Subject: Heavy-lift quadcopter drone for high-rise rescue work

Hello,

We are a rescue service company and build our own field equipment. When a tower burns, our crews carry hose, masks and water up the stairs. We want a battery-powered heavy-lift quadcopter to do that from the street, and plan to build 50 a year.

It must carry 120 kg, slung under its middle, to 300 m above the street. At full load we need at least 8 minutes in the air, with a fifth of the charge left. Gusts round a tower are rough, so maximum lift must exceed take-off weight by half. If one motor stops, it must still come down under control. Take-off mass, load included, may not pass 280 kg.

We fly from a 3.5 m square. On the road it has to stand in a van bay 2.1 m long, 1.2 m wide and 1.2 m high, and two people must make it ready to fly from there without tools. No battery may weigh more than 30 kg, and the same two people should change all of them within ten minutes.

Expect rain, hose spray and hard ground: it should survive a level landing at 2 g and full weight without bending. The crew must be able to cut the motors from a distance. Some jobs need our hose lance, with a 40 mm barrel, strapped on at the tail.

This is a premium product. Reliability comes before price, but we will want to see where the money goes.

Our workshop machines metal and assembles. We can't lay up carbon fibre, and we have no certified aluminium welder.

Regards,
Head of Field Equipment

---

## What 120 kg asks of each corner

I budget 130 kg for the aircraft with batteries, so it takes off at 250 kg, or 2,453 N. Each corner hovers on 613 N. The gust reserve asks for 3,680 N in all. A 2 g landing puts 250 x 9.81 x 2 / 4 = 1,226 N on each foot.

## Two rotors on each corner

Four single rotors would be lightest, but one stopped motor would then take away a whole corner. Eight separate rotors in a ring, 80 mm apart, could be only about 970 mm across within 3.5 m. That gives 5.9 m² of disc and needs eight arms. Four coaxial pairs of 1,400 mm propellers give 6.2 m² on four arms, so I choose these.

The rotor axes stand 1,560 mm apart along the aircraft and 1,750 mm across it. At 1,480 mm neighbouring tips would still clear by 80 mm, but the lower ones would pass the side batteries by only about 19 mm; at 1,560 mm they pass by about 51 mm. The discs cover 2,960 x 3,150 mm. A pair should lift 1,100 N at 2,400 rpm, 660 N of it from the upper rotor.

## A frame whose arms can hang down

Straight arms from the deck's corners, an X, would measure about 780 mm from hinge to rotor. Folded down, they would strike the ground, as the tubes are only 750 mm up. In an H, two cross tubes carry a node at each end, and the arms leave the nodes sideways. Hinge to rotor is then 570 mm, and a folded pod hangs about 50 mm clear. The middle stays free for batteries and load.

The tubes are bought carbon, 50 mm outside and 44 inside. At the node's mouth a stub bears 1,100 N x 0.73 m = 803 N m; over a section modulus of 4,912 mm³ that is 163 MPa. Aluminium of this size would tire at that stress and weigh 3 kg more over 6 m. The node cores are milled 6061, bonded to the tubes and pinned by short screws that stop in the tube walls, so no bolt crosses the cables.

## Thrust shuts the hinge

Full thrust puts 627 N m on each hinge. With the pin above the tube, the lock would hold about 9 kN in flight. I put it 35 mm below the axis, where thrust presses the butt faces together. The 10 mm pin then takes about 627 / 0.0635 = 9.9 kN, or 63 MPa in double shear.

The lock above holds only the arm's weight, about 1,000 N at its roller. A hand lever draws the roller over a cam, 2 degrees past dead centre, with 1,600 N of preload; an eccentric pivot takes up wear. At 2 g the roller sees 2,000 N, so the faces may part by about 0.01 mm. The hinge halves and levers are milled from 7075.

## Direct drive and free blades

Hover needs 27 N m at 1,820 rpm on the upper rotor, and full thrust 50 N m. The bought frameless motor gives 30 N m rated and 55 peak, so no gearbox is needed. Should the aircraft come out at 261 kg, each corner needs 640 N. The 27 N m go with 630 N, so hover then takes 27 x 640 / 630 = 27.4 N m of the 30, and a long hover has to show that the windings stay cool enough. At 34 rpm/V it makes 0.28 N m per ampere: 50 N m takes 178 A of the controller's 200.

A steel shaft in two 6005 bearings carries the bell and the hub. A bolted retainer holds it against 660 N of upward thrust; the bearing's static rating is about 6.5 kN.

The bought blades swing on 10 mm shoulder screws between a 7075 hub and its cap, and rotation pulls them straight. A 0.29 kg blade with its mass about 0.29 m out pulls 5.3 kN at 2,400 rpm; its proof load is 18 kN.

## Three batteries that two people can lift

Hover draws about 510 A at 88.8 V. One battery for that would weigh some 55 kg. I split it into 54 Ah on top, at about 26 kg, and 27 Ah on each side, at about 14.5 kg. With a fifth left, 108 Ah x 0.8 / 510 A gives 10.2 minutes of hover.

The side packs slide into grooved guides under hand latches, and one groove is narrower, so a pack fits only one way round. The top battery drops over four guide pins, and four screws hold it.

## Power, stopping and cables

Each side of the deck has its own bus bars, fed by its side pack and half of the top pack. The estimated peak of 1,370 A puts 343 A on each side connector, rated 350, and 685 A on the top one, rated 750 for ten seconds.

Every speed controller has its own fuse. Two stop loops run through a button, an arming plug and a radio cut-off receiver; any of these opens all contactors. Either of two 24 V converters can carry the flight electronics. The hook hangs on both through diodes, and a fuse alone wouldn't limit a short before it blew, which could pull both down in flight. An electronic limiter therefore holds the hook to 3.5 A, and its diodes are rated 10 A. With one converter dead, the other gives the hook 3.5 A and the rest about 1.8 A, of its 6.25 A.

Leads run inside the tubes. At each hinge they pass a sleeve between round-lipped guides, and folding draws 64 of the 115 mm of slack coiled in the arm.

## Legs without a weld

Each skid is one bent 30 x 3 mm tube of 6061, held in bolted sockets and braced by clamped collars. A foot stands 127 mm outboard of its collar, so the leg bears 156 N m, or 100 MPa. Soft tube yields near 55 MPa, and T6 would crack at the 80 mm bend. The tube is therefore quenched, bent while soft and aged to T6, near 240 MPa.

The load hangs on a bought 200 kg release hook under a 6061 channel. Over its 384 mm span, 1,180 N gives 113 N m and 37 MPa, of about 240 at yield.

## Fifty aircraft a year

Most metal pieces are milled, turned or laser-cut, with no tools of their own. Hoods, guards and cable guides are printed in nylon. The deck cover is vacuum-formed over one simple tool.

The pod shells, 200 of each a year, are moulded in ASA. The battery tub is moulded too, in PC-ABS: it needs posts, deep pin pockets and a plug recess in one sealed piece. At 50 a year its mould is the hardest to pay back.

## Building and servicing it

Beams, cross tubes and nodes come first, then legs and arms. Power parts are wired from above before the upper plate and cover close the deck. Batteries follow, and propellers go on last, after a test without blades. Two screws of its own keep each motor bell on when a propeller comes off.

## Against the brief

- **Load of 120 kg:** met on the hook and its beam in steady flight; lift to be tested. At maximum lift the load would pull with 120 x 9.81 x 1.79 = 2.1 kN, just over the hook's 200 kg, so the flight controller must limit upward acceleration to 0.5 g, which is still to be set up. The load then pulls with 120 x 9.81 x 1.5 = 1.77 kN, of 1.96 kN. The limit acts on acceleration and not on thrust, so the gust reserve stays; it has to be tested in gusts.
- **300 m and 8 minutes:** met on paper. Eight minutes of hover use 6.0 of 7.7 usable kWh, and the climb about 0.4. Radio range is to be tested.
- **Lift reserve of half:** 4,400 / 2,453 = 1.79 by calculation; to be tested.
- **One motor stopped:** to be tested. An upper rotor left alone gives 660 N for 613; a lower one gives 440 N in the upper one's wash, and has to show that it reaches 613 without it. At 261 kg both need 640 N; if either falls short, it takes a stronger motor or a larger propeller. Either then runs above its continuous torque, so the aircraft must land at once.
- **280 kg:** 250 kg as budgeted. The pieces may add up to 141 kg instead of 130; 261 kg would still pass. To be weighed.
- **3.5 m square:** met, 3,150 mm.
- **Van bay:** met, about 1,910 x 1,030 x 1,010 mm with the blades swung back.
- **Ready without tools:** missed as yet. Levers and blades unfold by hand, but it has no wheels, so two people need a trolley or ramp to get some 130 kg out of the van. It must come with a ramp and a braked trolley that lowers it to the ground and picks it up again; the bay leaves the trolley 1,200 - 1,010 = 190 mm of height. Still to be worked out are where the trolley lifts the frame, and a slope on which the folded pods clear the ramp's foot and the tilted aircraft clears the bay's roof.
- **30 kg a battery:** 26 kg at most, by estimate.
- **Ten-minute change:** to be tested. The top battery's screws need a key.
- **2 g landing:** the leg has a factor of about 2.4 in bending by estimate; the whole gear needs a drop test.
- **Rain and spray:** to be tested. The deck drains, but the motors are open.
- **Remote cut-off:** provided; range to be tested.
- **Hose lance:** missed as yet; a 40 mm barrel seats wholly inside the tail fork, but that is only one support, and a slung load can't steady the lance's other end. The frame needs a second holder, worked out for the jet's recoil.
- **50 a year, without lay-up or welding:** met. Carbon parts are bought and nothing is welded.
- **Cost:** missed as yet; nothing is costed. A priced parts list with tools and labour must show where the money goes.

Two weak spots remain. The lower blade tips pass the side packs by about 51 mm, which leaves little for larger propellers on these axes. A strike could set a pack on fire, so the gap must be tested with the arms flexing in gusts and at a 2 g landing; if it closes, the cross tubes must grow longer, for which the van bay has 2,100 - 1,910 = 190 mm left. The hook's supply needs a bench test: its diodes may run hot if one converter is dead and the hook draws 3 A without a pause, and the limiter has to act before a short pulls down both converters.

Open points; the model that follows has no trolley, ramp or second holder:

- **These hold up its release:** trolley and ramp, and the tests of tip gap, hook supply and the limit on upward acceleration, with all else that is still to be tested or weighed above.
- **Before the first lance job:** the second holder.
- **Before an order:** the priced parts list.

design.py (build123d, millimetres) builds the pieces and their assembly, and ends with product, the parts list, where each made piece names the folder of its shop programs. Its other words: bodies: what moves as one, the first standing still; joins: how the copies of a body hold; joints: a tree, each at 0 in the pose drawn; flexible: thin and springy; stops: copies that meet at the end of a range; springs: their two ends; cables: drawn only; order: each copy with the way it comes from, and how far; show: about six seconds of the product at work; bends: pressed aside as the other moves; carries: the load of its use; yearly: how many are made in a year; spec: the ratings, loads, sizes and flows of such a product; drives: what moves each axis; tools: tool points with their payload; balances: it walks, flies, swims or balances. Part 1 of 5:

FILE: design.py
"""Heavy-lift coaxial quadcopter: an H frame of carbon tubes with four folding arms, eight rotors and three batteries. The nose is at -x."""

import math
from collections import defaultdict
from functools import cache

from build123d import *


# Frame. Heights ending in _Z are measured from the tube axes.
FRAME_HEIGHT = 750
BOOM_X, POD_Y, HINGE_Y, CROSS_Y = 780, 875, 305, 60  # the lower blade tips pass the side packs by 51
TUBE_D = 50
TUBE_BORE = 44
SOCKET_D = 50.2  # 0.1 of glue a side
LEAD_IN = 0.8
DRAFT = 0.01  # of moulded pieces, a little over half a degree
SHORT_THREAD, CABLE_HOLE, GROMMET_HOLE = 8, 8, 12
TUBE_SLOT_X, TUBE_SLOT, LINER_T = 125, (106, 30), 1  # the arms' cables enter the cross tubes here
SIGNAL_SLOT_X, SIGNAL_SLOT = 230, (48, 22)  # and their signal leads here, on the inner side

# Node
NODE_SIDE, NODE_LENGTH, NODE_WING, NODE_CHAMFER, NODE_CORNER = 58, 290, 78, 8, 9
STUB_SEAT, CROSS_SEAT, CROSS_WAY, NODE_WAY = 60, 50, 73, 46  # depths of the sockets and of the cable ways behind them, and the bore between the stubs
STUB_BOLT_Y, CROSS_BOLT_X = 116, -55  # short screws from above and below hold the plates and pin the bonded tubes
NODE_PLATE_T, NODE_PLATE_X, NODE_PLATE_BAY = 2, (-58, 34), (-70, 20)  # the plates' edges at their ends; the bay between the cross tubes, its x and half width
NODE_TOP = NODE_SIDE / 2 + NODE_PLATE_T
TAB_X, TAB_W, TAB_H, TAB_HOLE, TAB_ROOT, TAB_BEND = -41, 26, 26, 9, 2, 3  # the lashing tabs, bent up beyond both ends of the top plate
WINDOW, WINDOW_X, WINDOW_LEDGE = (56, 24), -6, 4
NODE_TAP_Z, RADAR_PITCH, HANGER_PITCH = -17, 60, 24
HANGER_T, HANGER_W = 8, 40
FORK_THROAT_Z, FORK_TIP_Z, FORK_SPAN = -135, -180, 84
CAMERA_Z = -88
CAMERA_CABLE_Z, HANGER_CABLE, NODE_CABLE_Z = -76, 6, -5

# Arm hinge, from its butt faces: y outward
BARREL_D, BARREL_FLATS, BARREL_TOP, BARREL_END, HEAD_LENGTH, HEAD_FILLET = 64, 60, 28.5, 66, 24, 5.5
SLEEVE_D, SLEEVE_END, HINGE_BOLT_Y = 56, 100, 50
HINGE_SEAT, HINGE_WAY = 70, 40  # socket depth and cable way
CONDUIT_D, CONDUIT_Y, CONDUIT_GUIDE, GUIDE_LIP = 28, (-40, 110), (29, 19), 4.5  # the leads' sleeve and its guides: bore and length
PIN_Z, PIN_D, KNUCKLE_R, KNUCKLE_TOP, KNUCKLE_HEEL, FORK_W = -35, 10, 10, 9, 14, 50
TONGUE_W, FORK_GAP, FORK_ROOT, FORK_ROOF_Z, FORK_FILLET, CHEEK_ROOM = 24, 26.2, 10.5, -23, 3.2, 11
BUSH_D, BUSH_LENGTH, BUSH_FLANGE = 12, 12, 18  # flanged composite bush 10 x 12 x 12
RIB_W, HORN_TOP = 12, 45
LEVER_PIVOT, ROLLER_AT, CATCH_PIVOT = (16, 38), (-15, 34.5), (-56, 40.5)
LUG_R, ROLLER_D, ROLLER_LENGTH, LEVER_PIN_D, CATCH_PIN_D, PIN_PLAY = 7, 12, 12, 6, 4, 0.1
CAM_R, CAM_CREST_Z, CAM_OVER = 16, 43, 2  # the horn's flank draws the butt faces together by 0.6, and the lever shuts 2 degrees past its dead centre
LOCK_SET, LOCK_PLAY = 0.04, 0.03  # the lock's stretch at 1,600 N, 1.6 times the arm's weight at the roller; play of roller and lug on their pins
ECCENTRIC_D, ECCENTRIC_THROW, JOURNAL_D, JOURNAL_PLAY = 9, 0.4, 10, 0.02  # the lever's pivot: turning it sets the preload and takes up wear
ECCENTRIC_HEAD, ECCENTRIC_TAIL = (8, 4), 9  # its spanner flats and their length; its thread beyond the lever
KEEPER_Y, KEEPER_TOP, LIP_Y, LIP_Z = (-55.5, -47), 36.3, -57.5, 33.5
LIP_LAND, LIP_RAMP, TOOTH_BITE = 0.4, 1.8, 1.5  # the tooth comes down on the lip's ramp, 53 degrees steep
ROLLER_CHAMFER, DOWEL_PRESS, BUSH_PRESS = 0.5, 0.02, 0.04
LEVER_W, LEVER_GAP, LEVER_TOP, LEVER_ROOF, LEVER_TAIL, LEVER_TIP, LEVER_CHAMFER = 24, 12.4, 48.5, 45.5, 24, -84, 2.5
LEVER_SLOTS, LEVER_SLOT = (-32, -2), (20, 8.4)
TRIGGER_END, TRIGGER_Z, TRIGGER_CURL, CATCH_BOSS_R = -102, (31.5, 36), (12, 7), 3.8  # its end curls up beyond the lever, for a fingertip
SPRING_Y, SPRING_D, SPRING_WIRE, SPRING_FREE, SPRING_POCKET = -72, 7, 0.6, 17.5, (7.5, 1.5)
SPRING_FITTED = LEVER_ROOF - TRIGGER_Z[1] + 2 * SPRING_POCKET[1]
FOLD = 2 * math.degrees(math.atan(FORK_ROOT / KNUCKLE_R))
_tail = (LEVER_TAIL - LEVER_PIVOT[0], LEVER_ROOF - LEVER_PIVOT[1])
LEVER_SWING = math.degrees(math.atan2(_tail[1], _tail[0]) + math.acos(LUG_R / math.hypot(*_tail)))
_tip = (CATCH_PIVOT[0] - LEVER_TIP, LEVER_ROOF - CATCH_PIVOT[1])
CATCH_SWING = math.degrees(math.atan2(_tip[1], _tip[0]) + math.asin((CATCH_PIVOT[1] - TRIGGER_Z[1]) / math.hypot(*_tip)))

# Pod, from the rotor axis
CLAMP_SLIT, CLAMP_BORE = 2, TUBE_D + 0.04
POD_CLAMP, POD_CLAMP_Y, POD_BOLT_X = (96, 16, 50), 48, 32
POD_CLAMP_WINDOW, ESC_SCREW_Z, POD_COVER_SCREW = (40, 12), 20, (41, 40)
PEG_Z, PEG_WAY, PEG_HOLE = (POD_CLAMP[2] + TUBE_D / 2 - POD_CLAMP_WINDOW[1]) / 2, 10, 5.2  # a screw that clocks the pod on its tube
MOTOR_PLATE = (96, 116, 10)
MOTOR_Z = POD_CLAMP[2] + MOTOR_PLATE[2]
POD_WALL, POD_SEAM, POD_LEAN = 2.6, 0.3, 4  # the two shells' wall, half the gap between them, and the lean of their flanks and rims
# height above and below the tube, half width, reach of the nose and of the tail, corner radius
POD_ROWS = [(0, 79, 96, 89, 64), (30, 79, 94, 88, 65), (55, 79, 88, 84, 68), (70, 79, 82, 80.5, 71), (80, 79, 78, 78, 72)]
POD_RIM_Z, POD_FACE = 79, {"nose": 92, "tail": 86}  # the shells wrap the motors' guards; their ends are flattened
NOSE_PANEL, POD_SINK, POD_POST, POD_POST_FLOOR, POD_POST_FILLET = (44, 56), 8, 11.4, 3, 1
LOUVRES, LOUVRE, LOUVRE_PITCH = 6, (22, 7), 14  # notches in both rims, where the motors draw their air over the speed controllers' fins
CHEEK_BOSS, CHEEK_BOSS_X = (13, 52, 1.2), 59  # the oval on each cheek of the nose
LAMP_D, LAMP_BARREL, LAMP_HOLE, LAMP_SEAT, LAMP_TURN = 32, 16, 16.3, (-54, 68), 45
ESC_BODY, ESC_FINS, ESC_LUG = (18, 72, 112), (6, 2, 11, 56), 3  # fins: height, thickness, count, and the width they cover
ESC_INLET, SUPPLY_PLUG, SUPPLY_PINS = (13, 7.5), (11, 27, 11), (8, 7, 10)  # its two sockets, plus toward its motor; the plug; its plus and minus pin and their length

# Motor, from the motor plate's face
MOTOR_D = 150
SPIGOT_D, SPIGOT_H, FOOT_D, GUARD_Z = 60, 3, 100, (14, 18)
STATOR_BORE, STATOR_D, STATOR_Z, STATOR_STOP_D, TEETH, POLES = 100, 134, (27, 57), 106, 36, 42
YOKE_D, SHOE_D, TOOTH_W, COIL_W, COIL_HEAD = 110, 130, 4.4, 9, 4.5
MAGNET_BORE, RING_BORE, RING_D, MAGNET_W = 135.2, 141, 146, 8.4
BEARING_BORE, BEARING_D, BEARING_W, BEARING_Z, BEARING_STOP_D = 25, 47, 12, (4, 46), 42  # 6005
CARRIER_TOP = BEARING_Z[1] + BEARING_W
POCKET_R, POCKET_FLOOR, SPOKE, POCKET_CORNER, MOTOR_PCD = (28, 47), 6, 5, 6.5, 76
VENT_R, VENT_D, LEAD_X, LEAD_PITCH, LEAD_HOLE = 62, 9, 59, 10.5, 8
BELL_VENT, BELL_VENT_D = (38, 10), 12  # air inlets under the hub
OUTLETS, OUTLET_D, OUTLET_Z = 18, 7, 61.5  # in the bell's rim, which pumps the cooling air through them
DRAINS, DRAIN_D, DRAIN_Z = 8, 6, 9.2  # two from the floor of each of the carrier's pockets
PHASE_PLUG, BULLET = (14, 34, 17.5), (6, 12)
BELL_LIP, BELL_SHOULDER, BELL_CEILING = 20, 66, 66
BELL_CROWN = [(67, 70), (52, 70), (50, 72), (30, 72), (28, 76)]  # radius and height of its steps
SHAFT_COLLAR, SHAFT_FLANGE, SHAFT_PILOT, SHAFT_TOP, SHAFT_HOLLOW = (30, 2), (52, 6), 24, 104, (16, 69)  # the pilot guides the bell from 7 before its magnets reach the stator
BELL_SCREW_R, BELL_SINK = 19, (9.5, 5.5)  # the bell's own two screws, under the hub
SHAFT_THREAD, RETAINER_PITCH = 11, 13
BEARING_SEAT, SHAFT_D = BEARING_D + 0.03, BEARING_BORE + 0.01  # a seat for retaining compound, and k5
SHAFT_RELIEF, SPACER_BORE = (24.4, 2), 25.2
SPACER_LENGTH = BEARING_Z[1] - BEARING_Z[0] - BEARING_W
RETAINER_D, RETAINER_T, RETAINER_CHAMFER, SHAFT_SHORT = 31, 3, 0.5, 0.3
HUB_Z, HUB_W, HUB_JAW, HUB_BLOCK, HUB_SCREW = BELL_CROWN[-1][1], 44, 17, 46, (15, 12)
HUB_CAP_CHAMFER, HUB_WAIST, HUB_WAIST_R = 2, 34, 14
BLADE_PIVOT, BLADE_BOLT_D, BLADE_WASHER = 46, 10, (38, 1)
BLADE_SHOULDER, SHOULDER_SEAT, BLADE_FLOAT, WAVE_SEAT = 25, 3, 0.2, (32.5, 0.8)
WAVE = (20, 32, 0.5)  # 1.5 high and squeezed to 1, it presses with 240 N and holds a blade with 1.2 N m
BLADE_BORE = 12.1  # for a bonded bush
ROOT_R, ROOT_T, ROOT_LENGTH, BLADE_EDGE, CAMBER = 20, 13, 26, 0.8, 0.04
ROOT_Z = HUB_Z + HUB_JAW + BLADE_WASHER[1] + ROOT_T / 2
CAP_Z = ROOT_Z + ROOT_T / 2 + BLADE_WASHER[1] + BLADE_FLOAT
HUB_CAP_T = round(HUB_Z + HUB_JAW - SHOULDER_SEAT + BLADE_SHOULDER - CAP_Z, 1)
_corner = (BLADE_PIVOT - HUB_BLOCK / 2, HUB_W / 2)
BLADE_SWING = 180 - math.degrees(math.atan2(_corner[1], _corner[0]) + math.asin(ROOT_R / math.hypot(*_corner)))
# A pod lifts 630 N at 1,820 rpm with 27 N m on the upper rotor, and 1,100 N at 2,400 rpm with 50 N m.
# radius, leading edge, trailing edge, thickness, twist, how blunt the section is
BLADE_ROWS = [(62, 18, -18, 12, 0, 1), (74, 18.5, -18.5, 12, 0, 1), (95, 23, -22, 12, 6, 0.8), (125, 31, -31, 11.5, 12.5, 0.45),
              (155, 38, -41, 10.5, 16.5, 0.15), (190, 42, -46, 10, 18, 0), (240, 44, -47, 9, 17.5, 0), (300, 44, -45, 8, 16.5, 0),
              (380, 43, -41, 7, 15, 0), (470, 41, -36, 5.5, 13.5, 0), (560, 38, -31, 4.5, 12, 0), (625, 34, -28, 4, 11, 0),
              (660, 29, -26, 3.5, 11, 0), (682, 20, -25, 3, 10.5, 0), (694, 8, -24, 2.5, 10.5, 0), (700, -8, -22, 2, 10.5, 0)]

# Deck
DECK_SIDE, DECK_CUT, DECK_CORNER = 660, 110, 12
FLOOR_Z, CEILING_Z, PLATE_T = -32, 44, 3  # the room between the plates
DECK_Z = CEILING_Z + PLATE_T
COVER_T, COVER_RIM_Z, COVER_DRAFT, COVER_EDGE = 3, -26, 3, 4
COVER_SEAL_T, COVER_SEAL_W = 1, 16  # foam tape between upper plate and cover
COVER_Z = DECK_Z + COVER_SEAL_T + COVER_T
WELL, WELL_CUT, WELL_CORNER, REAR_NOTCH, PLATE_NOTCH_X = (410, 392), 20, 9, 200, 240
BEAM_X, BEAM_T, BEAM_LENGTH = 192, 12, 624
BEAM_WINDOWS = [(124, 6, 56, 52), (-124, 6, 56, 52), (254, 6, 28, 40), (-254, 6, 28, 40), (0, 11, 54, 38)]  # y, z, length and height
SADDLE_X, SADDLE = 120, (16, 34)  # they carry the upper plate under the top battery
COVER_SCREW_Y, FLOOR_SCREW_Y = 258, (92, 160, 236, 290)
DECK_CLAMP, DECK_CLAMP_X, DECK_BOLT_Y = (16, 212, -FLOOR_Z), 270, 96
CHANNEL, CHANNEL_SCREW_Y, HOOK_SCREW = (404, 60, 40, 4), 18, (40, 14)  # payload beam: length, width, height, wall
TOWER, TOWER_TOP, TOWER_WINDOW, MAST_D, MAST_TOP, MAST_SEAT = (16, 56), 170, (28, 84), 12, 238, 24
MAST_WALL, MAST_BORE = 2, MAST_D + 0.1
TOWER_X, TOWER_SCREW = DECK_CLAMP_X - (DECK_CLAMP[0] + TOWER[0]) / 2, (18, 16)
ANTENNA_D, ANTENNA_H = 76, 20
AERIAL_AT, AERIAL_D, AERIAL_H = (55, 272), 16, 160
WHIP_BASE, WHIP_D, WHIP_H = (22, 14), 5, 58  # the left aerial
ARMING_AT, ARMING_BASE, ARMING_PLUG, ARMING_PITCH, ARMING_PINS = (278, -172), (62, 20, 24), (46, 26, 16), 50, (6, 24)
BRACKET_LENGTH, BRACKET_FOOT, BRACKET_ROOF, BRACKET_BACK, BRACKET_BEAD = 70, (-58, 5), (-38, 35, 46), (8, 56), 12  # from the socket's middle: how far foot and roof reach, and their heights
SERVICE_AT, SERVICE_PORT, SERVICE_BARREL = (-150, 15), (48, 24, 2), (12, 7)  # y and z on the front skirt

# The power parts are given for the right side; the left side's are the same, turned half round.
BAR, BAR_X, BAR_PITCH, PLUS_Y, MINUS_Y = (44, 72, 5), 12, 24, 134, 216  # two rows of holes for the pods, then one for the packs
INSULATOR_D, INSULATOR_H, INSULATOR_THREAD = 18, 25, 9.5
CLINCH = {6: (8.7, 8.7, 11, 4), 8: (10.5, 10.6, 12.7, 5.5)}  # self-clinching nuts under the bars: hole, shank, body and height
BAR_TOP = FLOOR_Z + INSULATOR_H + BAR[2]
FUSE_PITCH, FUSE_TAB, FUSE_BODY = 51, (16, 2), (28, 19, 10)  # MEGA bolt-down fuse
LUGS = {"Pod lug": (6.4, 12, 2, 24, 7.5, 11, 0), "Feed lug": (8.4, 16, 2.4, 31, 10.6, 15, 0), "Angled lug": (8.4, 16, 2.4, 31, 10.6, 15, 45),
        "Braid lug": (6.4, 12, 2.4, 20, 8, 9, 45)}  # hole, palm, reach, barrel, tilt
HOOD_X, HOOD_WALLS, HOOD_TOP, HOOD_T, HOOD_SCREW, HOOD_POST = 92, (92.5, 146, 175.5), 15, 3, (56, 173), (13, 8, 4)
MINUS_HOOD, MINUS_HOOD_Y, MINUS_HOOD_FOOT = (27, 43, 9, 2), (179, 224, 234, 255), 7  # half width, top, skirt's edge and wall; where roof and legs begin and end
BOOT_WALL, BOOT_GRIP = 2, 0.4  # its bore is 3 % under the screw's head
PRECHARGE, PRECHARGE_AT, PRECHARGE_PITCH = (84, 36, 1.6), (36, 278), (76, 28)
PRECHARGE_SOCKETS = {"power": (26, -7), "control": (26, 8)}
CONTACTOR_AT, CONTACTOR_PITCH, CONTACTOR_STUD_X, CONTACTOR_D, CONTACTOR_H, STUD_SEAT = (124, 258), 68, 13, 52, 56, 2
CONVERTERS, CONVERTER, CONVERTER_PITCH = [(272, -162), (272, 162)], (96, 62, 30), 80
RADIO_AT, RADIO = (-272, -162), (96, 56, 22)
CUT_OFF_AT, CUT_OFF, CUT_OFF_PITCH = (-235, 0), (40, 50, 20), 26
PILOT_AT, PILOT, PILOT_FEET, DAMPER = (-272, 162), (92, 60, 24), (70, 40), 15
BOARD, BOARD_SCREW_X, BOARD_ROW, STANDOFF_H = (300, 62, 1.6), (69, 143), 20, 10  # between the cross tubes
BOARD_CORNER = 3
# The board's latching sockets: each row's from the nose to the tail, and the two on its middle line
SOCKET_STATIONS = (-127, -108, -86, -50, -27, 0, 27, 50, 86, 108, 127)
SOCKET_ROWS = {1: ("front radar", "front right", "throttles", "autopilot", "top coil", None, "right pack", "satellite", "right converter", "rear right", "rear radar"),
               -1: ("camera", "front left", "cut-off", "radio", "left pack", None, "top pack", "arming", "left converter", "rear left", "stop")}
BOARD_SOCKETS = {name: (x, b * BOARD_ROW) for b, row in SOCKET_ROWS.items() for x, name in zip(SOCKET_STATIONS, row) if name} | {"hook": (-138, 0), "down radar": (138, 0)}
STOP_AT, DOWN_RADAR_AT, HOOK_CABLE_AT = (228, 0), (120, 150), (-165, 0)
STOP_GUARD, STOP_GUARD_T = (62, 84, 36, 18), 3  # between its cheeks, over their feet, their length and height
RADAR, RADAR_HOLE_Y = (90, 64, 26), 6
SOCKET, SOCKET_EARS, SOCKET_PITCH, SOCKET_Z, CONTACT_X, SOCKET_TAIL_Z = (60, 20, 43), (100, 20, 6), 80, 25, 16, 34  # plus is toward its +x
SOCKET_FLOAT, FLOAT_SLEEVE, FLOAT_HOLE, FLOAT_LIFT = 1.5, (7, 16, 1), 13, 0.3  # it floats in sponge rings on two flanged sleeves: tube, flange and its thickness
SOCKET_SEAL, SEAL_GRIP = (78, 38, 2), 0.5
BLADE_CONTACTS, BLADE_CONTACT, SIGNAL_PINS = (-20, -12, 12, 20), (2, 9, 13), (10, 5, 9)
SIDE_SOCKET_Y, TOP_SOCKET_AT, PLUG, PLUG_NOSE = 305, (0, -153), (62, 22, 8), (53.6, 13.6, 17)
PLUG_GAP, PLUG_ROOM, STAY, STAY_SCREW_X = 1, (64, 24), (320, 16, 8), 148
PLUG_Z = SOCKET_Z + SOCKET[2] + PLUG_GAP

# Top battery
TUB_FOOT, TUB_H, TUB_CORNER, TUB_LEAN = (284, 360), 173, 28, 1
TUB_WALL, TUB_FILLET, GATE_POCKET = 3, 1.5, (16, 0.8)
BAND_Z, BAND_OUT, BAND_FILLET, TUB_LIP, TUB_LIP_H, TUB_DRAIN = (126, 131), 4, 4, (306, 382), 7, 4  # the wall steps out into a band, and that into a lip round the lid, with two drains
GUIDE_PIN, GUIDE_POINT, GUIDE_TAIL, PIN_X, PIN_POCKET, PIN_SCREW_Z = (10, 46), (3, 16), 13, 91, (10.5, 32, 47, 2.2), 16  # the pocket: its bore, how deep it is drilled and cored, its wall
TUB_RIBS, TUB_RIB_PITCH, POST_H = 9, 26, 44
VEE_Y, VEE_Z, VEE_DROP, VEE_GRIP, VEE_BAR, VEE_T, VEE_SPACER = 141, 112, 60, 80, 22, 8, (16, 12)  # the handles: their screws, the grip below these, their section
LID, LID_H, LID_RIBS, LID_RIB, LID_PITCH, LID_SCREW, POST_D = (298, 374), 10, 14, (11, 7), 20, (141, 179), 15
LID_CORNER, LID_SLOT_Y = 10, (-130, 75)
WASHER_M6 = (6.4, 12, 1.6)  # ISO 7089
LID_HOLE, LID_STOP_D = 6.5, 10  # wide, for the moulded tub's scatter
GAUGE, GAUGE_AT, HEAD_GAUGE_X = (36, 6.6, 1.5), (80, -176), -75
GAUGE_HOLE, GAUGE_BUSH = 4, 5.5  # its lead leaves through a bush on its back
GASKET_T, GASKET_GAP, GASKET_STOP_D = 4, 3, 8  # soft closed-cell sponge, 0.03 MPa, as cut and as squeezed down to the stops round the screws
VENT_M, VENT_THREAD, VENT_HEX, VENT_HOLE, VENT_NUT = 16, 10, (19, 7), 16.5, 4  # breather and burst vent, M16 x 1.5
TUB_VENT, CAP_VENT = (60, 152), (-29, 19)  # y and z: two in the tub's rear wall, one in each side pack's key cap
INSERT_HOLE = (6, 12)
TOP_CELLS, BMS, FOAM_T = (256, 268, 135), (200, 70, 20), 5
CELL_COLLAR, CELL_COLLAR_Z, TOP_PAD, TOP_PAD_AT = (282, 358, 20), (56, 82), (80, 70, 17), (80, 90)
BMS_PAD_X, BMS_SCREW, BMS_TERMINAL_Y, BMS_TERMINAL_Z = 50, (60, 14), {"cells": 19, "plug": -5}, 9  # its terminals face both ends, plus at +x

# Side packs, from the middle of their thickness: y outward
PACK_Y, CASE, CASE_Z, CASE_RIBS, CASE_RIB, CASE_RIB_PITCH = 388, (297, 104), (-215, 58), 15, (3, 8), 17
CASE_WALL, CASE_ROOF, PORT_D, PORT_INSET = 3, 6, 3.3, 6
CAP_T, CAP_W, CAP_ENDS, CAP_RIB, CAP_RIB_FOOT = 14, 112, (-222, 78), (8, 16), -62
CAP_CHAMFER, CAP_FLOOR, CAP_HOLE, CAP_SINK, CAP_FOOT = 2, 3, 4.6, (9, 8), (26, 5)
LATCH_PAD, LATCH_PAD_X, LATCH_PAD_SEAT = (8.4, 5.3), 6, (8, 4)  # a rubber stud in each cap's top, which the latch squeezes by 0.6 to 0.8
KEY_RIB_W = 10  # one cap's rib and its groove are narrower, so that a pack doesn't go in the wrong way round
CAP_X = CASE[0] / 2 + GASKET_GAP
PACK_HEAD, HEAD_NOSE = (296, 104, 22), (100, 47)
HEAD_ROOM, HEAD_GASKET = (278, 86), (288, 96)
HANDLE_Y, HANDLE_W, HANDLE_FEET, HANDLE_H, HANDLE_BAR = -14, 22, 104, 56, 12
SIDE_CELLS, BED, END_PAD, CAP_GASKET_WINDOW = (264, 88, 215), (264, 76, 12), (190, 76, 20), (84, 244)
GUIDE_T, GUIDE_Y, GUIDE_Z, GUIDE_PLAY = 20, (334, 408), (-74, CAP_ENDS[1] + 0.5), 0.2
GUIDE_TONGUE, GUIDE_SCREW_Y, GUIDE_SCREW_Z = (282, -24, 36), 296, (-12, 24)
LATCH, LATCH_Y, LATCH_REACH, LATCH_CHAMFER = (18, 9.3), -26, 25, 1
LATCH_TAIL, LATCH_PIN_D, LATCH_PIN_DEPTH, LATCH_SWING = (8, 15), 4, 16, 90  # one pin stops the tail when open and the nose when shut
DETENT, DETENT_AT, DETENT_BALL, DETENT_STROKE = (4, 6), 6, 3, 0.9
LATCH_BORE, LATCH_THREAD, GUIDE_FLOOR, LEAD_WAY, PACK_LEAD = 6.1, 12, 4, 20, (123, -28)

# Landing gear
LEG_D, LEG_TOP_Y, LEG_SPREAD, SKID_BEND, BRACE_D, BRACE_HEIGHT = 30, 198, 0.27, 80, 20, 490
LEG_BORE = LEG_D + 0.2
LEG_WALL, BRACE_WALL, BRACE_FLAT, BRACE_END = 3, 1.5, 24, 11
BRACE_DRAINS = (340, 3)  # pitch and diameter
PAD_T, PAD_LENGTH, PAD_X = 3, 150, 200
LEG_BOSS, LEG_SLEEVE, LEG_SEAT, LEG_BOLT, LEG_SCREW_R = (62, 24), (40, 38, 76), 28, 54, 21
CHEEK, CHEEK_BOLT = (16, 64, 28), (24, 14)  # a pair hands each leg's load to the deck beam
COLLAR_D, COLLAR_W, COLLAR_EAR, COLLAR_SLIT, COLLAR_BOLT = 42, 20, (46, 16), 4.4, 36
BELLY = FRAME_HEIGHT + FLOOR_Z - PLATE_T
LEG_LEAN = math.degrees(math.atan(LEG_SPREAD * math.sqrt(2)))
SKID_HEIGHT = LEG_D / 2 + PAD_T

# ISO metric screws: pitch, clearance hole, cap head, key, and the lock nut's flats and height
THREAD = {3: (0.5, 3.4, 5.5, 2.5, 5.5, 4.5), 4: (0.7, 4.5, 7, 3, 7, 5), 5: (0.8, 5.5, 8.5, 4, 8, 6.2),
          6: (1, 6.6, 10, 5, 10, 7), 8: (1.25, 9, 13, 6, 13, 9.5), 10: (1.5, 11, 16, 8, 16, 11.4)}

X, Y, Z = Vector(1, 0, 0), Vector(0, 1, 0), Vector(0, 0, 1)
UP, DOWN = (Align.CENTER, Align.CENTER, Align.MIN), (Align.CENTER, Align.CENTER, Align.MAX)
SIDES = (1, -1)
CORNERS = ((1, 1), (-1, 1), (-1, -1), (1, -1))


# ---------------------------------------------------------------- features that many pieces share

def facing(point, way):
    return Location(Plane(Vector(point), z_dir=way))


def hole(points, out, d, depth, lead=0):
    """Holes from the face that looks along out, with a lead-in."""
    with Locations(*[facing(p, out) for p in points]):
        Cylinder(d / 2, depth, align=DOWN, mode=Mode.SUBTRACT)
        if lead:
            Cone(d / 2 - lead, d / 2 + lead, 2 * lead, align=DOWN, mode=Mode.SUBTRACT)


def clear(points, out, m, depth):
    hole(points, out, THREAD[m][1], depth)


def tapped(points, out, m, depth):
    """Blind threads, drilled three pitches deeper."""
    pitch = THREAD[m][0]
    hole(points, out, m, depth)
    hole(points, out, round(m - pitch + 0.01, 1), depth + 3 * pitch)


def outline(*corners):
    """A face through (x, y) corners, or (x, y, radius) where they are rounded."""
    face = Face(Wire.make_polygon([c[:2] for c in corners]))
    for x, y, radius in (c for c in corners if len(c) > 2):
        face = face.fillet_2d(radius, [face.vertices().sort_by_distance((x, y, 0))[0]])
    return face if face.normal_at().Z > 0 else -face


def mirrored(*half):
    """Corners on the right, and the same on the left."""
    return [*half, *((-c[0], *c[1:]) for c in reversed(half))]


def both_halves(*half):
    """A face through corners at +y, and the same at -y."""
    return outline(*half, *[(x, -y, *r) for x, y, *r in reversed(half)])


def turned(*corners):
    """Revolves (radius, z) corners about z."""
    revolve(Plane.XZ * outline(*corners), Axis.Z)


def octagon(side, cut, radius):
    a, b = side / 2, side / 2 - cut
    return outline(*mirrored((b, -a, radius), (a, -b, radius), (a, b, radius), (b, a, radius)))


def rounded(plane, width, height, radius):
    return plane * outline(*[(a * width / 2, b * height / 2, radius) for a, b in CORNERS])


def tapered(start, end):
    """A ruled solid between two faces."""
    return Solid.make_loft([start.outer_wire(), end.outer_wire()], ruled=True)


def pair(at, pitch, z=0):
    return [(at[0] + s * pitch / 2, at[1], z) for s in SIDES]


def four(at, size, z=0):
    return [(at[0] + a * size[0] / 2, at[1] + b * size[1] / 2, z) for a, b in CORNERS]


def lifted(points, z):
    return [(p[0], p[1], z) for p in points]


# ---------------------------------------------------------------- nodes and hinges

NODE_SCREWS = [(x, s * y) for x, y in ((0, STUB_BOLT_Y), (CROSS_BOLT_X, CROSS_Y)) for s in SIDES]
NODE_GUIDE_X = CROSS_SEAT - NODE_WING + 0.5
JOURNAL_AT = (LEVER_PIVOT[0], LEVER_PIVOT[1] + ECCENTRIC_THROW)


@cache
def make_node():
    """The core between the node's plates: it joins two stubs along y to the two cross tubes, which come from -x. The cables turn the corner inside, over the round lip of a guide."""
    h, end, c = NODE_SIDE / 2, NODE_LENGTH / 2, NODE_CHAMFER
    inner, outer = CROSS_Y - h, CROSS_Y + h
    with BuildPart() as node:
        extrude(both_halves((h, end), (-h, end), (-h, outer, NODE_CORNER), (-NODE_WING, outer), (-NODE_WING, inner), (-h, inner, NODE_CORNER)), h, both=True)
        rims = node.edges().group_by(Axis.Z)
        chamfer([e for e in rims[0] + rims[-1] if abs(e.center().Y) < end - 1 and e.center().X > 1 - NODE_WING], c)
        hole([(0, end, 0)], Y, NODE_WAY, NODE_LENGTH)
        for s in SIDES:
            hole([(0, s * end, 0)], Y * s, SOCKET_D, STUB_SEAT, LEAD_IN)
            hole([(-NODE_WING, s * CROSS_Y, 0)], -X, SOCKET_D, CROSS_SEAT, LEAD_IN)
            hole([(-NODE_WING, s * CROSS_Y, 0)], -X, HINGE_WAY, CROSS_WAY)
        hole(lifted(NODE_SCREWS, h), Z, 5, NODE_SIDE)  # tapped on both sides: no bolt crosses the cables' way
        with BuildSketch(Plane.XY.offset(h)):
            with Locations((WINDOW_X, 0)):
                SlotOverall(WINDOW[0] - 2 * WINDOW_LEDGE, WINDOW[1] - 2 * WINDOW_LEDGE, rotation=90)
        extrude(amount=-h / 2, mode=Mode.SUBTRACT)
        tapped([(h, s * RADAR_PITCH / 2, NODE_TAP_Z) for s in SIDES], X, 4, SHORT_THREAD)
        tapped([(-h, s * HANGER_PITCH / 2, NODE_TAP_Z) for s in SIDES], -X, 4, SHORT_THREAD)
        hole([(h, 0, NODE_CABLE_Z)], X, HANGER_CABLE, h / 2)  # the radar's cable
        hole([(-h, 0, NODE_CABLE_Z)], -X, HANGER_CABLE, h / 2)  # the camera's cable
    return node.part


def node_plate(outer_x, bay_x):
    """A node's plate, flat: it covers the core and spans the corners between stubs and cross tubes."""
    end, bay, wing = NODE_LENGTH / 2, NODE_PLATE_BAY[1], CROSS_Y + NODE_SIDE / 2
    with BuildPart() as plate:
        extrude(both_halves((outer_x, end, 12), (NODE_PLATE_X[0], end, 3), (NODE_PLATE_X[0], wing + 24, 20), (-NODE_WING, wing, 10), (-NODE_WING, bay + 10, 6), (bay_x, bay + 4, 4)), NODE_PLATE_T)
        clear(lifted(NODE_SCREWS, 0), -Z, 5, NODE_PLATE_T)
    return plate.part


def lashing_tab(length):
    """Seen square on, from y = 0 to its round end."""
    with BuildSketch() as tab:
        add(outline(*mirrored((TAB_W / 2, 0), (TAB_W / 2, length, 8))))
        with Locations((0, length - TAB_HOLE)):
            Circle(TAB_HOLE / 2, mode=Mode.SUBTRACT)
    return tab.sketch


def node_top_middle():
    """The top plate as far as its bends."""
    with BuildPart() as plate:
        add(node_plate(NODE_PLATE_X[1], NODE_PLATE_BAY[0]))
        with Locations((TAB_X, 0)):
            Box(TAB_W, NODE_LENGTH + 2 * TAB_ROOT, NODE_PLATE_T, align=UP)
        clear(lifted(NODE_SCREWS, 0), -Z, 5, NODE_PLATE_T)
        with BuildSketch():
            with Locations((WINDOW_X, 0)):
                SlotOverall(WINDOW[0] + 0.4, WINDOW[1] + 0.4, rotation=90)
        extrude(amount=NODE_PLATE_T, mode=Mode.SUBTRACT)
    return plate.part


@cache
def make_node_top_plate():
    t, start, axis_z = NODE_PLATE_T, NODE_LENGTH / 2 + TAB_ROOT, NODE_PLATE_T + TAB_BEND
    with BuildPart() as tab:
        revolve(Plane.XZ * outline(*mirrored((TAB_W / 2, 0), (TAB_W / 2, t))), Axis((0, 0, axis_z), X), 90)
        extrude(Pos(0, TAB_BEND, axis_z) * (Plane.XZ * lashing_tab(TAB_H - axis_z)), t, dir=Y)
    with BuildPart() as plate:
        add(node_top_middle())
        add([Pos(TAB_X, s * start) * Rot(0, 0, 90 - 90 * s) * tab.part for s in SIDES])
    return plate.part


@cache
def make_node_bottom_plate():
    """Cut back for the radar and the hanger.."""
    return node_plate(NODE_SIDE / 2 - 1, 1 - NODE_SIDE / 2)


@cache
def make_node_window():
    with BuildPart() as window:
        with BuildSketch():
            SlotOverall(*WINDOW)
        extrude(amount=NODE_PLATE_T)
    return window.part


@cache
def make_hose_fork():
    """A vee under the rear node, into which a payload's hose lance is strapped. Drawn flat: y is up."""
    w, tip = HANGER_W / 2, FORK_SPAN / 2
    with BuildPart() as fork:
        extrude(outline(*mirrored((w, NODE_TAP_Z + 8, 4), (w, -70, 30), (11, -105, 30), (tip, FORK_TIP_Z + 6, 3), (tip - 8, FORK_TIP_Z, 3)),), HANGER_T)
        extrude(outline((0, FORK_THROAT_Z + 22, 12), (tip, FORK_TIP_Z - 16), (-tip, FORK_TIP_Z - 16)), HANGER_T, mode=Mode.SUBTRACT)
        clear(pair((0, NODE_TAP_Z), HANGER_PITCH, HANGER_T), Z, 4, HANGER_T)
    return fork.part


@cache
def make_camera_hanger():
    """Hangs under the front node. Drawn flat: y is up."""
    w = HANGER_W / 2
    with BuildPart() as hanger:
        extrude(outline(*mirrored((w, NODE_TAP_Z + 8, 4), (w, CAMERA_Z - 20, 12))), HANGER_T)
        clear(pair((0, NODE_TAP_Z), HANGER_PITCH, HANGER_T) + pair((0, CAMERA_Z), HANGER_PITCH, HANGER_T), Z, 4, HANGER_T)
        hole([(0, CAMERA_CABLE_Z, HANGER_T)], Z, HANGER_CABLE, HANGER_T)
    return hanger.part


def barrel_section(knuckle_w=0):
    """Round, with a flat for the lever and two for the screws that pin the tube; with a width, the knuckle's block hangs below it."""
    with BuildSketch() as section:
        Circle(BARREL_D / 2)
        with Locations((0, BARREL_TOP)):
            Rectangle(BARREL_FLATS, BARREL_D, align=(Align.CENTER, Align.MAX), mode=Mode.INTERSECT)
        if knuckle_w:
            Rectangle(knuckle_w, KNUCKLE_R + 1 - PIN_Z, align=(Align.CENTER, Align.MAX))
            fillet([v for v in section.vertices() if abs(abs(v.X) - knuckle_w / 2) < 0.01 and PIN_Z < v.Y < 0], HEAD_FILLET)
    return Plane.XZ * section.sketch


def hinge_half(way, knuckle_w):
    """What both halves share, their sleeves toward way: barrel, sleeve, and a knuckle that is round about the pin and flat beneath for the folded stop."""
    low, back = PIN_Z - KNUCKLE_R, way * HEAD_LENGTH
    with BuildPart() as half:
        extrude(Pos(0, back, 0) * barrel_section(knuckle_w), HEAD_LENGTH + KNUCKLE_R + 1, dir=Y * -way)
        with BuildSketch(Plane.YZ):
            with Locations((0, PIN_Z)):
                Circle(KNUCKLE_R)
            with Locations((0, PIN_Z + KNUCKLE_TOP)):
                Rectangle(4 * KNUCKLE_R, KNUCKLE_R, align=(Align.CENTER, Align.MIN), mode=Mode.SUBTRACT)
            add(outline((0, low), (way * KNUCKLE_HEEL, low), (back, low + 8), (back, BARREL_D), (0, BARREL_D)))
        extrude(amount=BARREL_D, both=True, mode=Mode.INTERSECT)
        extrude(Pos(0, back, 0) * barrel_section(), BARREL_END - HEAD_LENGTH, dir=Y * way)
        with Locations(facing((0, way * BARREL_END, 0), Y * way)):
            Cylinder(SLEEVE_D / 2, SLEEVE_END - BARREL_END, align=UP)
        hole([(0, way * SLEEVE_END, 0)], Y * way, SOCKET_D, HINGE_SEAT, LEAD_IN)
        hole([(0, 0, 0)], Y * -way, HINGE_WAY, SLEEVE_END, LEAD_IN)
        hole([(BARREL_FLATS / 2, way * HINGE_BOLT_Y, 0)], X, 5, BARREL_FLATS)  # tapped on both sides: no bolt crosses the cables' way
    return half.part


@cache
def make_fixed_half():
    """On the stub: the fork for the pin below, the horn for the roller and the keeper for the catch above."""
    rib, low, foot = RIB_W / 2, PIN_Z - KNUCKLE_R, BARREL_TOP - 1
    pivot, roller = Vector(LEVER_PIVOT), Vector(ROLLER_AT)
    reach = (roller - pivot).length - ROLLER_D / 2 + LOCK_SET
    cam = pivot + (roller - pivot).normalized().rotate(Axis.Z, -CAM_OVER) * (reach - CAM_R)
    root = Vector(cam.X - math.sqrt((CAM_R + HEAD_FILLET) ** 2 - (cam.Y - BARREL_TOP - HEAD_FILLET) ** 2), BARREL_TOP + HEAD_FILLET)
    touch = cam + (root - cam).normalized() * CAM_R
    crest = (cam.X - math.sqrt(CAM_R ** 2 - (CAM_CREST_Z - cam.Y) ** 2), CAM_CREST_Z)
    with BuildPart() as half:
        add(hinge_half(-1, FORK_W))
        with BuildSketch(Plane.YZ):
            with BuildLine():  # the horn: the roller climbs its flank and stops just past the top, so that the load holds the lever down
                Polyline(crest, (crest[0] + 2, HORN_TOP), (0, HORN_TOP), (0, foot), (root.X, foot), (root.X, BARREL_TOP))
                RadiusArc((root.X, BARREL_TOP), touch, -HEAD_FILLET)
                RadiusArc(touch, crest, CAM_R)
            make_face()
            add(outline((KEEPER_Y[0], foot), (KEEPER_Y[0], LIP_Z), (LIP_Y, LIP_Z), (LIP_Y, LIP_Z + LIP_LAND), (LIP_Y + LIP_RAMP, KEEPER_TOP), (KEEPER_Y[1], KEEPER_TOP), (KEEPER_Y[1], foot)))
        extrude(amount=rib, both=True)
        gap = outline(*mirrored((FORK_GAP / 2, low - 2), (FORK_GAP / 2, FORK_ROOF_Z, FORK_FILLET)))
        extrude(Plane.XZ.offset(FORK_ROOT) * gap, -2 * FORK_ROOT - 1, mode=Mode.SUBTRACT)
        hole([(FORK_W / 2, 0, PIN_Z)], X, PIN_D, FORK_W, 0.5)
    return half.part


@cache
def make_moving_half():
    """On the arm: the tongue for the pin below, the lug for the lever above."""
    rib, tongue, low, foot = RIB_W / 2, TONGUE_W / 2, PIN_Z - KNUCKLE_R - 2, BARREL_TOP - 1
    y, z = LEVER_PIVOT
    with BuildPart() as half:
        add(hinge_half(1, TONGUE_W))
        for s in SIDES:  # room for the fork's cheeks
            room = outline((s * tongue, low), (s * tongue, FORK_ROOF_Z, FORK_FILLET), (s * BARREL_D, FORK_ROOF_Z), (s * BARREL_D, low))
            extrude(Plane.XZ * room, CHEEK_ROOM, both=True, mode=Mode.SUBTRACT)
        with BuildSketch(Plane.YZ):
            slope = Vector(LUG_R, 0).rotate(Axis.Z, 125)
            with BuildLine():
                Polyline((y + LUG_R, z), (y + LUG_R, foot), (0, foot), (0, z + slope.Y + (y + slope.X) * slope.X / slope.Y), (y + slope.X, z + slope.Y))
                RadiusArc((y + slope.X, z + slope.Y), (y + LUG_R, z), LUG_R)
            make_face()
        extrude(amount=rib, both=True)
        hole([(tongue, 0, PIN_Z)], X, BUSH_D, TONGUE_W, 0.5)
        hole([(rib, y, z)], X, ECCENTRIC_D, RIB_W)
    return half.part


@cache
def make_cable_guide():
    """In the cable ways of the hinge halves and the nodes: the leads bend over its round lips.."""
    bore, r, length = CONDUIT_GUIDE[0] / 2, HINGE_WAY / 2 - 0.1, CONDUIT_GUIDE[1]
    with BuildPart() as guide:
        turned((bore, 0, GUIDE_LIP), (r, 0), (r, length - 0.5), (r - 0.5, length), (bore, length, GUIDE_LIP))
    return guide.part


@cache
def make_lock_lever():
    with BuildPart() as lever:
        low, w = BARREL_TOP + 0.5, LEVER_W / 2
        side = outline((LEVER_TAIL, LEVER_TOP, 2), (LEVER_TIP, LEVER_TOP, 2), (LEVER_TIP, LEVER_ROOF - 7, 4), (-BARREL_END, low, 10), (LEVER_TAIL, low, 8))
        extrude(Plane.YZ * side, w, both=True)
        section = outline(*mirrored((w, low), (w, LEVER_TOP - LEVER_CHAMFER), (w - LEVER_CHAMFER, LEVER_TOP)))
        extrude(Plane.XZ * section, -2 * LEVER_TIP, both=True, mode=Mode.INTERSECT)
        with Locations((0, 0, LEVER_ROOF)):
            Box(LEVER_GAP, -3 * LEVER_TIP, LEVER_ROOF, align=DOWN, mode=Mode.SUBTRACT)
        with BuildSketch(Plane.XY.offset(LEVER_TOP)):
            with Locations(*[(0, y) for y in LEVER_SLOTS]):
                SlotOverall(*LEVER_SLOT, rotation=90)
        extrude(amount=LEVER_ROOF - LEVER_TOP, mode=Mode.SUBTRACT)
        hole([(LEVER_W / 2, *ROLLER_AT)], X, LEVER_PIN_D - DOWEL_PRESS, LEVER_W)
        hole([(LEVER_W / 2, *JOURNAL_AT)], X, JOURNAL_D, LEVER_W / 2)
        hole([(LEVER_W / 2, *JOURNAL_AT)], X, LEVER_PIN_D, LEVER_W)
        hole([(LEVER_W / 2, *CATCH_PIVOT)], X, CATCH_PIN_D - DOWEL_PRESS, LEVER_W)
        hole([(0, SPRING_Y, LEVER_ROOF)], -Z, *SPRING_POCKET)
    return lever.part

@cache
def make_lever_catch():
    """A trigger inside the lever, with a tooth under the keeper's lip and a heel that rests on the lever's roof."""
    y, z = CATCH_PIVOT
    tooth, back, r, boss, low = LIP_Z - 0.3, LIP_Y - 1.5, 1.6, CATCH_BOSS_R, BARREL_TOP + 1
    (under, top), (run, rise) = TRIGGER_Z, TRIGGER_CURL
    with BuildPart() as catch:
        side = outline((LIP_Y + TOOTH_BITE, tooth), (back, tooth, r), (back, z - boss, r), (y + 1.6, z - boss, boss), (y + 10, z + 3), (y + 10, LEVER_ROOF), (y + 6, LEVER_ROOF),
                       (y - 4.5, z + 3.2, 3), (y - 9, top, 3), (TRIGGER_END + run, top, 8), (TRIGGER_END + 2, top + rise, 1.5), (TRIGGER_END - 1, under + rise + 1, 1.5),
                       (TRIGGER_END + run - 2, under, 12), (y - 12, under, 6), (y - 8, low, 2), (LIP_Y - 1.3, low), (LIP_Y + TOOTH_BITE, tooth - LIP_LAND))
        extrude(Plane.YZ * side, RIB_W / 2, both=True)
        hole([(RIB_W / 2, y, z)], X, CATCH_PIN_D + PIN_PLAY, RIB_W)
        hole([(0, SPRING_Y, TRIGGER_Z[1])], Z, *SPRING_POCKET)
    return catch.part


@cache
def make_lock_roller():
    r, bore, c = ROLLER_D / 2, (LEVER_PIN_D + LOCK_PLAY) / 2, ROLLER_CHAMFER
    with BuildPart() as roller:
        turned((bore, 0), (r - c, 0), (r, c), (r, ROLLER_LENGTH - c), (r - c, ROLLER_LENGTH), (bore, ROLLER_LENGTH))
    return roller.part


def eccentric_profile():
    """From the thread's end to the head; z = 0 is the shoulder that the nut draws against the lever's cheek."""
    cheek, small, large, c = (LEVER_W - LEVER_GAP) / 2, (LEVER_PIN_D - JOURNAL_PLAY) / 2, (JOURNAL_D - JOURNAL_PLAY) / 2, ROLLER_CHAMFER
    end, top = -cheek - ECCENTRIC_TAIL, LEVER_GAP + cheek + ECCENTRIC_HEAD[1]
    return [(small - c, end), (small, end + c), (small, 0), (large, 0), (large, top - c), (large - c, top)]


@cache
def make_eccentric_pin():
    """The lever's pivot: two journals in its cheeks, and between them the eccentric, which runs in the lug.."""
    profile, (flats, length) = eccentric_profile(), ECCENTRIC_HEAD
    top = profile[-1][1]
    with BuildPart() as pin:
        turned((0, profile[0][1]), *profile, (0, top))
        with BuildSketch():
            Circle(JOURNAL_D)
            with Locations((ECCENTRIC_THROW, 0)):
                Circle((ECCENTRIC_D - LOCK_PLAY) / 2, mode=Mode.SUBTRACT)
        extrude(amount=LEVER_GAP, mode=Mode.SUBTRACT)
        with Locations(*pair((0, 0), flats + JOURNAL_D, top)):
            Box(JOURNAL_D, JOURNAL_D, length, align=DOWN, mode=Mode.SUBTRACT)
    return pin.part


@cache
def make_catch_spring():
    with BuildPart() as spring:
        Cylinder(SPRING_D / 2, SPRING_FITTED, align=UP)
        Cylinder(SPRING_D / 2 - SPRING_WIRE, SPRING_FITTED, align=UP, mode=Mode.SUBTRACT)
    return spring.part


# ---------------------------------------------------------------- pods

POD_BOLTS = four((0, 0), (2 * POD_BOLT_X, 2 * POD_CLAMP_Y))
MOTOR_SCREWS = four((0, 0), [MOTOR_PCD / math.sqrt(2)] * 2)
BELL_VENTS = four((0, 0), [2 * v for v in BELL_VENT], BELL_CROWN[2][1])
HUB_SCREWS = four((0, 0), [2 * v for v in HUB_SCREW])
BELL_SCREWS = [(0, s * BELL_SCREW_R, HUB_Z) for s in SIDES]
POD_CLAMP_FACE = POD_CLAMP_Y + POD_CLAMP[1] / 2


@cache
def make_pod_clamp():
    """A slit collar on the arm tube: the pod's long bolts draw it shut between the motor plates."""
    w, t, h = POD_CLAMP
    with BuildPart() as clamp:
        with BuildSketch(Plane.XZ):
            RectangleRounded(w, 2 * h, 3)
            Rectangle(w, CLAMP_SLIT, align=(Align.MIN, Align.CENTER), mode=Mode.SUBTRACT)
            with GridLocations(0, h + TUBE_D / 2, 1, 2):
                SlotOverall(*POD_CLAMP_WINDOW, mode=Mode.SUBTRACT)
        extrude(amount=t / 2, both=True)
        hole([(0, t / 2, 0)], Y, CLAMP_BORE, t, LEAD_IN)
        clear(pair((0, 0), 2 * POD_BOLT_X, h), Z, 6, 2 * h)
        for s in SIDES:
            tapped([(s * w / 2, 0, k * ESC_SCREW_Z) for k in SIDES], X * s, 4, SHORT_THREAD)
            hole([(s * POD_COVER_SCREW[0], t / 2, k * POD_COVER_SCREW[1]) for k in SIDES], Y, 4, t)
        hole([(0, 0, -h)], -Z, PEG_WAY, h - PEG_Z)
        hole([(0, 0, -PEG_Z)], -Z, 5, PEG_Z)
    return clamp.part


@cache
def make_motor_plate():
    w, length, t = MOTOR_PLATE
    with BuildPart() as plate:
        extrude(rounded(Plane.XY, w, length, 8), -t)
        hole([(0, 0, 0)], Z, SPIGOT_D, t, LEAD_IN)
        hole(MOTOR_SCREWS, Z, 6, t)
        clear(POD_BOLTS, Z, 6, t)
        hole([(0, -POD_CLAMP_Y, 0)], Z, PEG_WAY, t)
    return plate.part


def pod_form(end, wall=0):
    """One half of the pod's round body, toward +y: its outside, or less a wall the room in it."""
    lean, start = math.tan(math.radians(POD_LEAN)), POD_SEAM - (wall > 0)
    sections = []
    for z, w, nose, tail, r in [(-z, *more) for z, *more in POD_ROWS[:0:-1]] + POD_ROWS:
        reach = (nose if end == "nose" else tail) - wall
        sections.append(Pos(0, 0, z) * outline(*mirrored((w - wall - start * lean, start), (w - wall - reach * lean, reach, r - wall))))
    with BuildPart() as form:
        loft(sections)
        split(bisect_by=Plane.XZ.offset(wall - POD_FACE[end]), keep=Keep.TOP)
        if end == "tail":  # a flat for the lamp
            seat, way = lamp_seat()
            split(bisect_by=Plane(seat - way * wall, z_dir=way), keep=Keep.BOTTOM)
    return form.part


def lamp_seat():
    """The middle of the flat on the tail's cheek, and the way it looks."""
    return Vector(*LAMP_SEAT, 0), Y.rotate(Axis.Z, LAMP_TURN)


POD_POSTS = [(a * POD_COVER_SCREW[0], POD_CLAMP_FACE, b * POD_COVER_SCREW[1]) for a, b in CORNERS]


def core_pins(d, start):
    with Locations(*[facing((x, y + start, z), Y) for x, y, z in POD_POSTS]):
        Cone(d / 2, d / 2 + 100 * DRAFT, 50, align=UP, mode=Mode.SUBTRACT)


@cache
def pod_outside(end):
    """A round half shell with four sunk screws; the nose has a sunk panel in its face and an oval on each cheek."""
    reach = POD_FACE[end]
    drop = reach * math.tan(math.radians(POD_LEAN))
    with BuildPart() as outside:
        add(pod_form(end))
        if end == "nose":
            extrude(rounded(Plane.XZ.offset(-reach), *NOSE_PANEL, 16), 0.6, mode=Mode.SUBTRACT)
            w, h, proud = CHEEK_BOSS
            for s in SIDES:
                oval = tapered(*[Pos(s * CHEEK_BOSS_X, y, 0) * rounded(Plane.XZ, w - less, h - less, 5 - less / 2) for y, less in ((POD_CLAMP_Y, 0), (reach, 2))])
                add(oval & pod_form(end, -proud))
        extrude(Plane.YZ * both_halves((0, POD_RIM_Z), (reach + 1, POD_RIM_Z - drop)), MOTOR_D, both=True, mode=Mode.INTERSECT)
        core_pins(POD_SINK, POD_POST_FLOOR)
    return outside.part


@cache
def pod_inside(end):
    """The room between the screw posts, open at both motors and through the louvres; the tail is open for the arm."""
    length, h = LOUVRE
    notch = both_halves((-1, h / 2 + 0.4), (length, h / 2, h / 2 - 0.5))
    with BuildPart() as inside:
        add(pod_form(end, POD_WALL))
        core_pins(POD_POST, 0)
        fillet([e for e in inside.edges(Select.LAST) if e.bounding_box().min.Y > POD_CLAMP_FACE + 1], POD_POST_FILLET)
        for k in range(LOUVRES):
            extrude(Pos(0, 0, (k - (LOUVRES - 1) / 2) * LOUVRE_PITCH) * (Plane.YZ * notch), MOTOR_D, both=True)
        with Locations(*[facing(p, Y) for p in POD_POSTS]):
            Cylinder(THREAD[4][1] / 2, 2 * POD_POST_FLOOR + 2)
        if end == "tail":
            with Locations(facing((0, POD_FACE[end] + 1, 0), Y)):
                Cone(TUBE_D / 2 + 0.7, TUBE_D / 2 + 0.5, 10, align=DOWN)
    return inside.part


@cache
def make_pod_nose():
    with BuildPart() as nose:
        add(pod_outside("nose"))
        add(pod_inside("nose"), mode=Mode.SUBTRACT)
    return nose.part


@cache
def make_pod_tail():
    seat, way = lamp_seat()
    with BuildPart() as tail:
        add(pod_outside("tail"))
        add(pod_inside("tail"), mode=Mode.SUBTRACT)
        hole([seat], way, LAMP_HOLE, 8)
    return tail.part


# ---------------------------------------------------------------- motors and propellers

LEADS = [(LEAD_X, k * LEAD_PITCH, GUARD_Z[1]) for k in (-1, 0, 1)]
DRAIN_WAYS, OUTLET_WAYS = ([X.rotate(Axis.Z, 360 * (k + 0.5) / count) for k in range(count)] for count in (DRAINS, OUTLETS))


def carrier_profile():
    c, seat, stop = LEAD_IN, BEARING_SEAT / 2, BEARING_STOP_D / 2
    outside = [(SPIGOT_D / 2 - 0.02 - c, -SPIGOT_H), (SPIGOT_D / 2 - 0.02, c - SPIGOT_H), (SPIGOT_D / 2 - 0.02, 0), (FOOT_D / 2, 0), (FOOT_D / 2, GUARD_Z[0]),
               (MOTOR_D / 2 - 2, GUARD_Z[0]), (MOTOR_D / 2, GUARD_Z[0] + 2), (MOTOR_D / 2, GUARD_Z[1]), (STATOR_STOP_D / 2, GUARD_Z[1]), (STATOR_STOP_D / 2, STATOR_Z[0]),
               (STATOR_BORE / 2 - 0.05, STATOR_Z[0]), (STATOR_BORE / 2 - 0.05, CARRIER_TOP - c), (STATOR_BORE / 2 - 0.05 - c, CARRIER_TOP)]
    inside = [(seat + c, CARRIER_TOP), (seat, CARRIER_TOP - c), (seat, BEARING_Z[1]), (stop, BEARING_Z[1]), (stop, BEARING_Z[0] + BEARING_W),
              (seat, BEARING_Z[0] + BEARING_W), (seat, c - SPIGOT_H), (seat + c, -SPIGOT_H)]
    return outside, inside


@cache
def make_stator_carrier():
    outside, inside = carrier_profile()
    with BuildPart() as carrier:
        turned(*outside, *inside)
        with BuildSketch(Plane.XY.offset(POCKET_FLOOR)) as pockets:
            Circle(POCKET_R[1])
            Circle(POCKET_R[0], mode=Mode.SUBTRACT)
            Rectangle(MOTOR_D, SPOKE, mode=Mode.SUBTRACT)
            Rectangle(SPOKE, MOTOR_D, mode=Mode.SUBTRACT)
            fillet(pockets.vertices(), POCKET_CORNER)
        extrude(amount=CARRIER_TOP, mode=Mode.SUBTRACT)
        clear(lifted(MOTOR_SCREWS, POCKET_FLOOR), Z, 6, POCKET_FLOOR)
        guard = GUARD_Z[1] - GUARD_Z[0]
        hole(LEADS, Z, LEAD_HOLE, guard)
        hole([Vector(VENT_R, 0, GUARD_Z[1]).rotate(Axis.Z, a) for a in range(30, 360, 30)], Z, VENT_D, guard)  # cooling air
        for way in DRAIN_WAYS:
            hole([way * FOOT_D / 2 + Z * DRAIN_Z], way, DRAIN_D, DRAIN_D)
    return carrier.part


def bell_profile():
    c, r, seat, pilot = LEAD_IN, MOTOR_D / 2, RING_D / 2 + 0.05, SHAFT_PILOT / 2
    outside = [(r - 0.4, BELL_LIP), (r, BELL_LIP + 0.4), (r, BELL_SHOULDER), *BELL_CROWN]
    inside = [(pilot, HUB_Z), (pilot, BELL_CEILING + c), (pilot + c, BELL_CEILING), (RING_BORE / 2 - 3, BELL_CEILING), (RING_BORE / 2, BELL_CEILING - 3),
              (RING_BORE / 2, STATOR_Z[1]), (seat, STATOR_Z[1]), (seat, BELL_LIP + c), (seat + c, BELL_LIP)]
    return outside, inside


@cache
def make_motor_bell():
    outside, inside = bell_profile()
    with BuildPart() as bell:
        turned(*outside, *inside)
        clear(lifted(HUB_SCREWS, HUB_Z), Z, 6, HUB_Z - BELL_CEILING)
        clear(BELL_SCREWS, Z, 5, HUB_Z - BELL_CEILING)
        hole(BELL_SCREWS, Z, *BELL_SINK)
        hole(BELL_VENTS, Z, BELL_VENT_D, HUB_Z - BELL_CEILING)
        for way in OUTLET_WAYS:
            hole([way * MOTOR_D / 2 + Z * OUTLET_Z], way, OUTLET_D, OUTLET_D)
    return bell.part


def shaft_profile():
    c, r, pilot, foot = LEAD_IN, SHAFT_D / 2, SHAFT_PILOT / 2 - 0.02, BEARING_Z[0] + SHAFT_SHORT
    collar, flange, under = SHAFT_COLLAR[0] / 2, SHAFT_FLANGE[0] / 2, CARRIER_TOP + SHAFT_COLLAR[1]
    return [(r - c, foot), (r, foot + c), (r, CARRIER_TOP), (collar, CARRIER_TOP), (collar, under), (flange - 0.5, under), (flange, under + 0.5),
            (flange, BELL_CEILING), (pilot, BELL_CEILING), (pilot, SHAFT_TOP - c), (pilot - c, SHAFT_TOP)]


@cache
def make_motor_shaft():
    outside = shaft_profile()
    with BuildPart() as shaft:
        turned((0, outside[0][1]), *outside, (0, SHAFT_TOP))
        add(ring(SHAFT_RELIEF[0], SHAFT_COLLAR[0] + 1, SHAFT_RELIEF[1], CARRIER_TOP - SHAFT_RELIEF[1]), mode=Mode.SUBTRACT)  # the grinding wheel runs out here
        hole([(0, 0, SHAFT_TOP)], Z, *SHAFT_HOLLOW)
        tapped(pair((0, 0), RETAINER_PITCH, outside[0][1]), -Z, 5, SHAFT_THREAD)
        hole(lifted(HUB_SCREWS, BELL_CEILING), Z, 6, SHAFT_FLANGE[1])
        hole(lifted(BELL_SCREWS, BELL_CEILING), Z, 5, SHAFT_FLANGE[1])
    return shaft.part


@cache
def make_bearing_spacer():
    """Between the inner rings, so that the retainer clamps through steel and not through the balls."""
    with BuildPart() as spacer:
        Cylinder(SHAFT_COLLAR[0] / 2, SPACER_LENGTH, align=UP)
        hole([(0, 0, 0)], -Z, SPACER_BORE, SPACER_LENGTH)
    return spacer.part
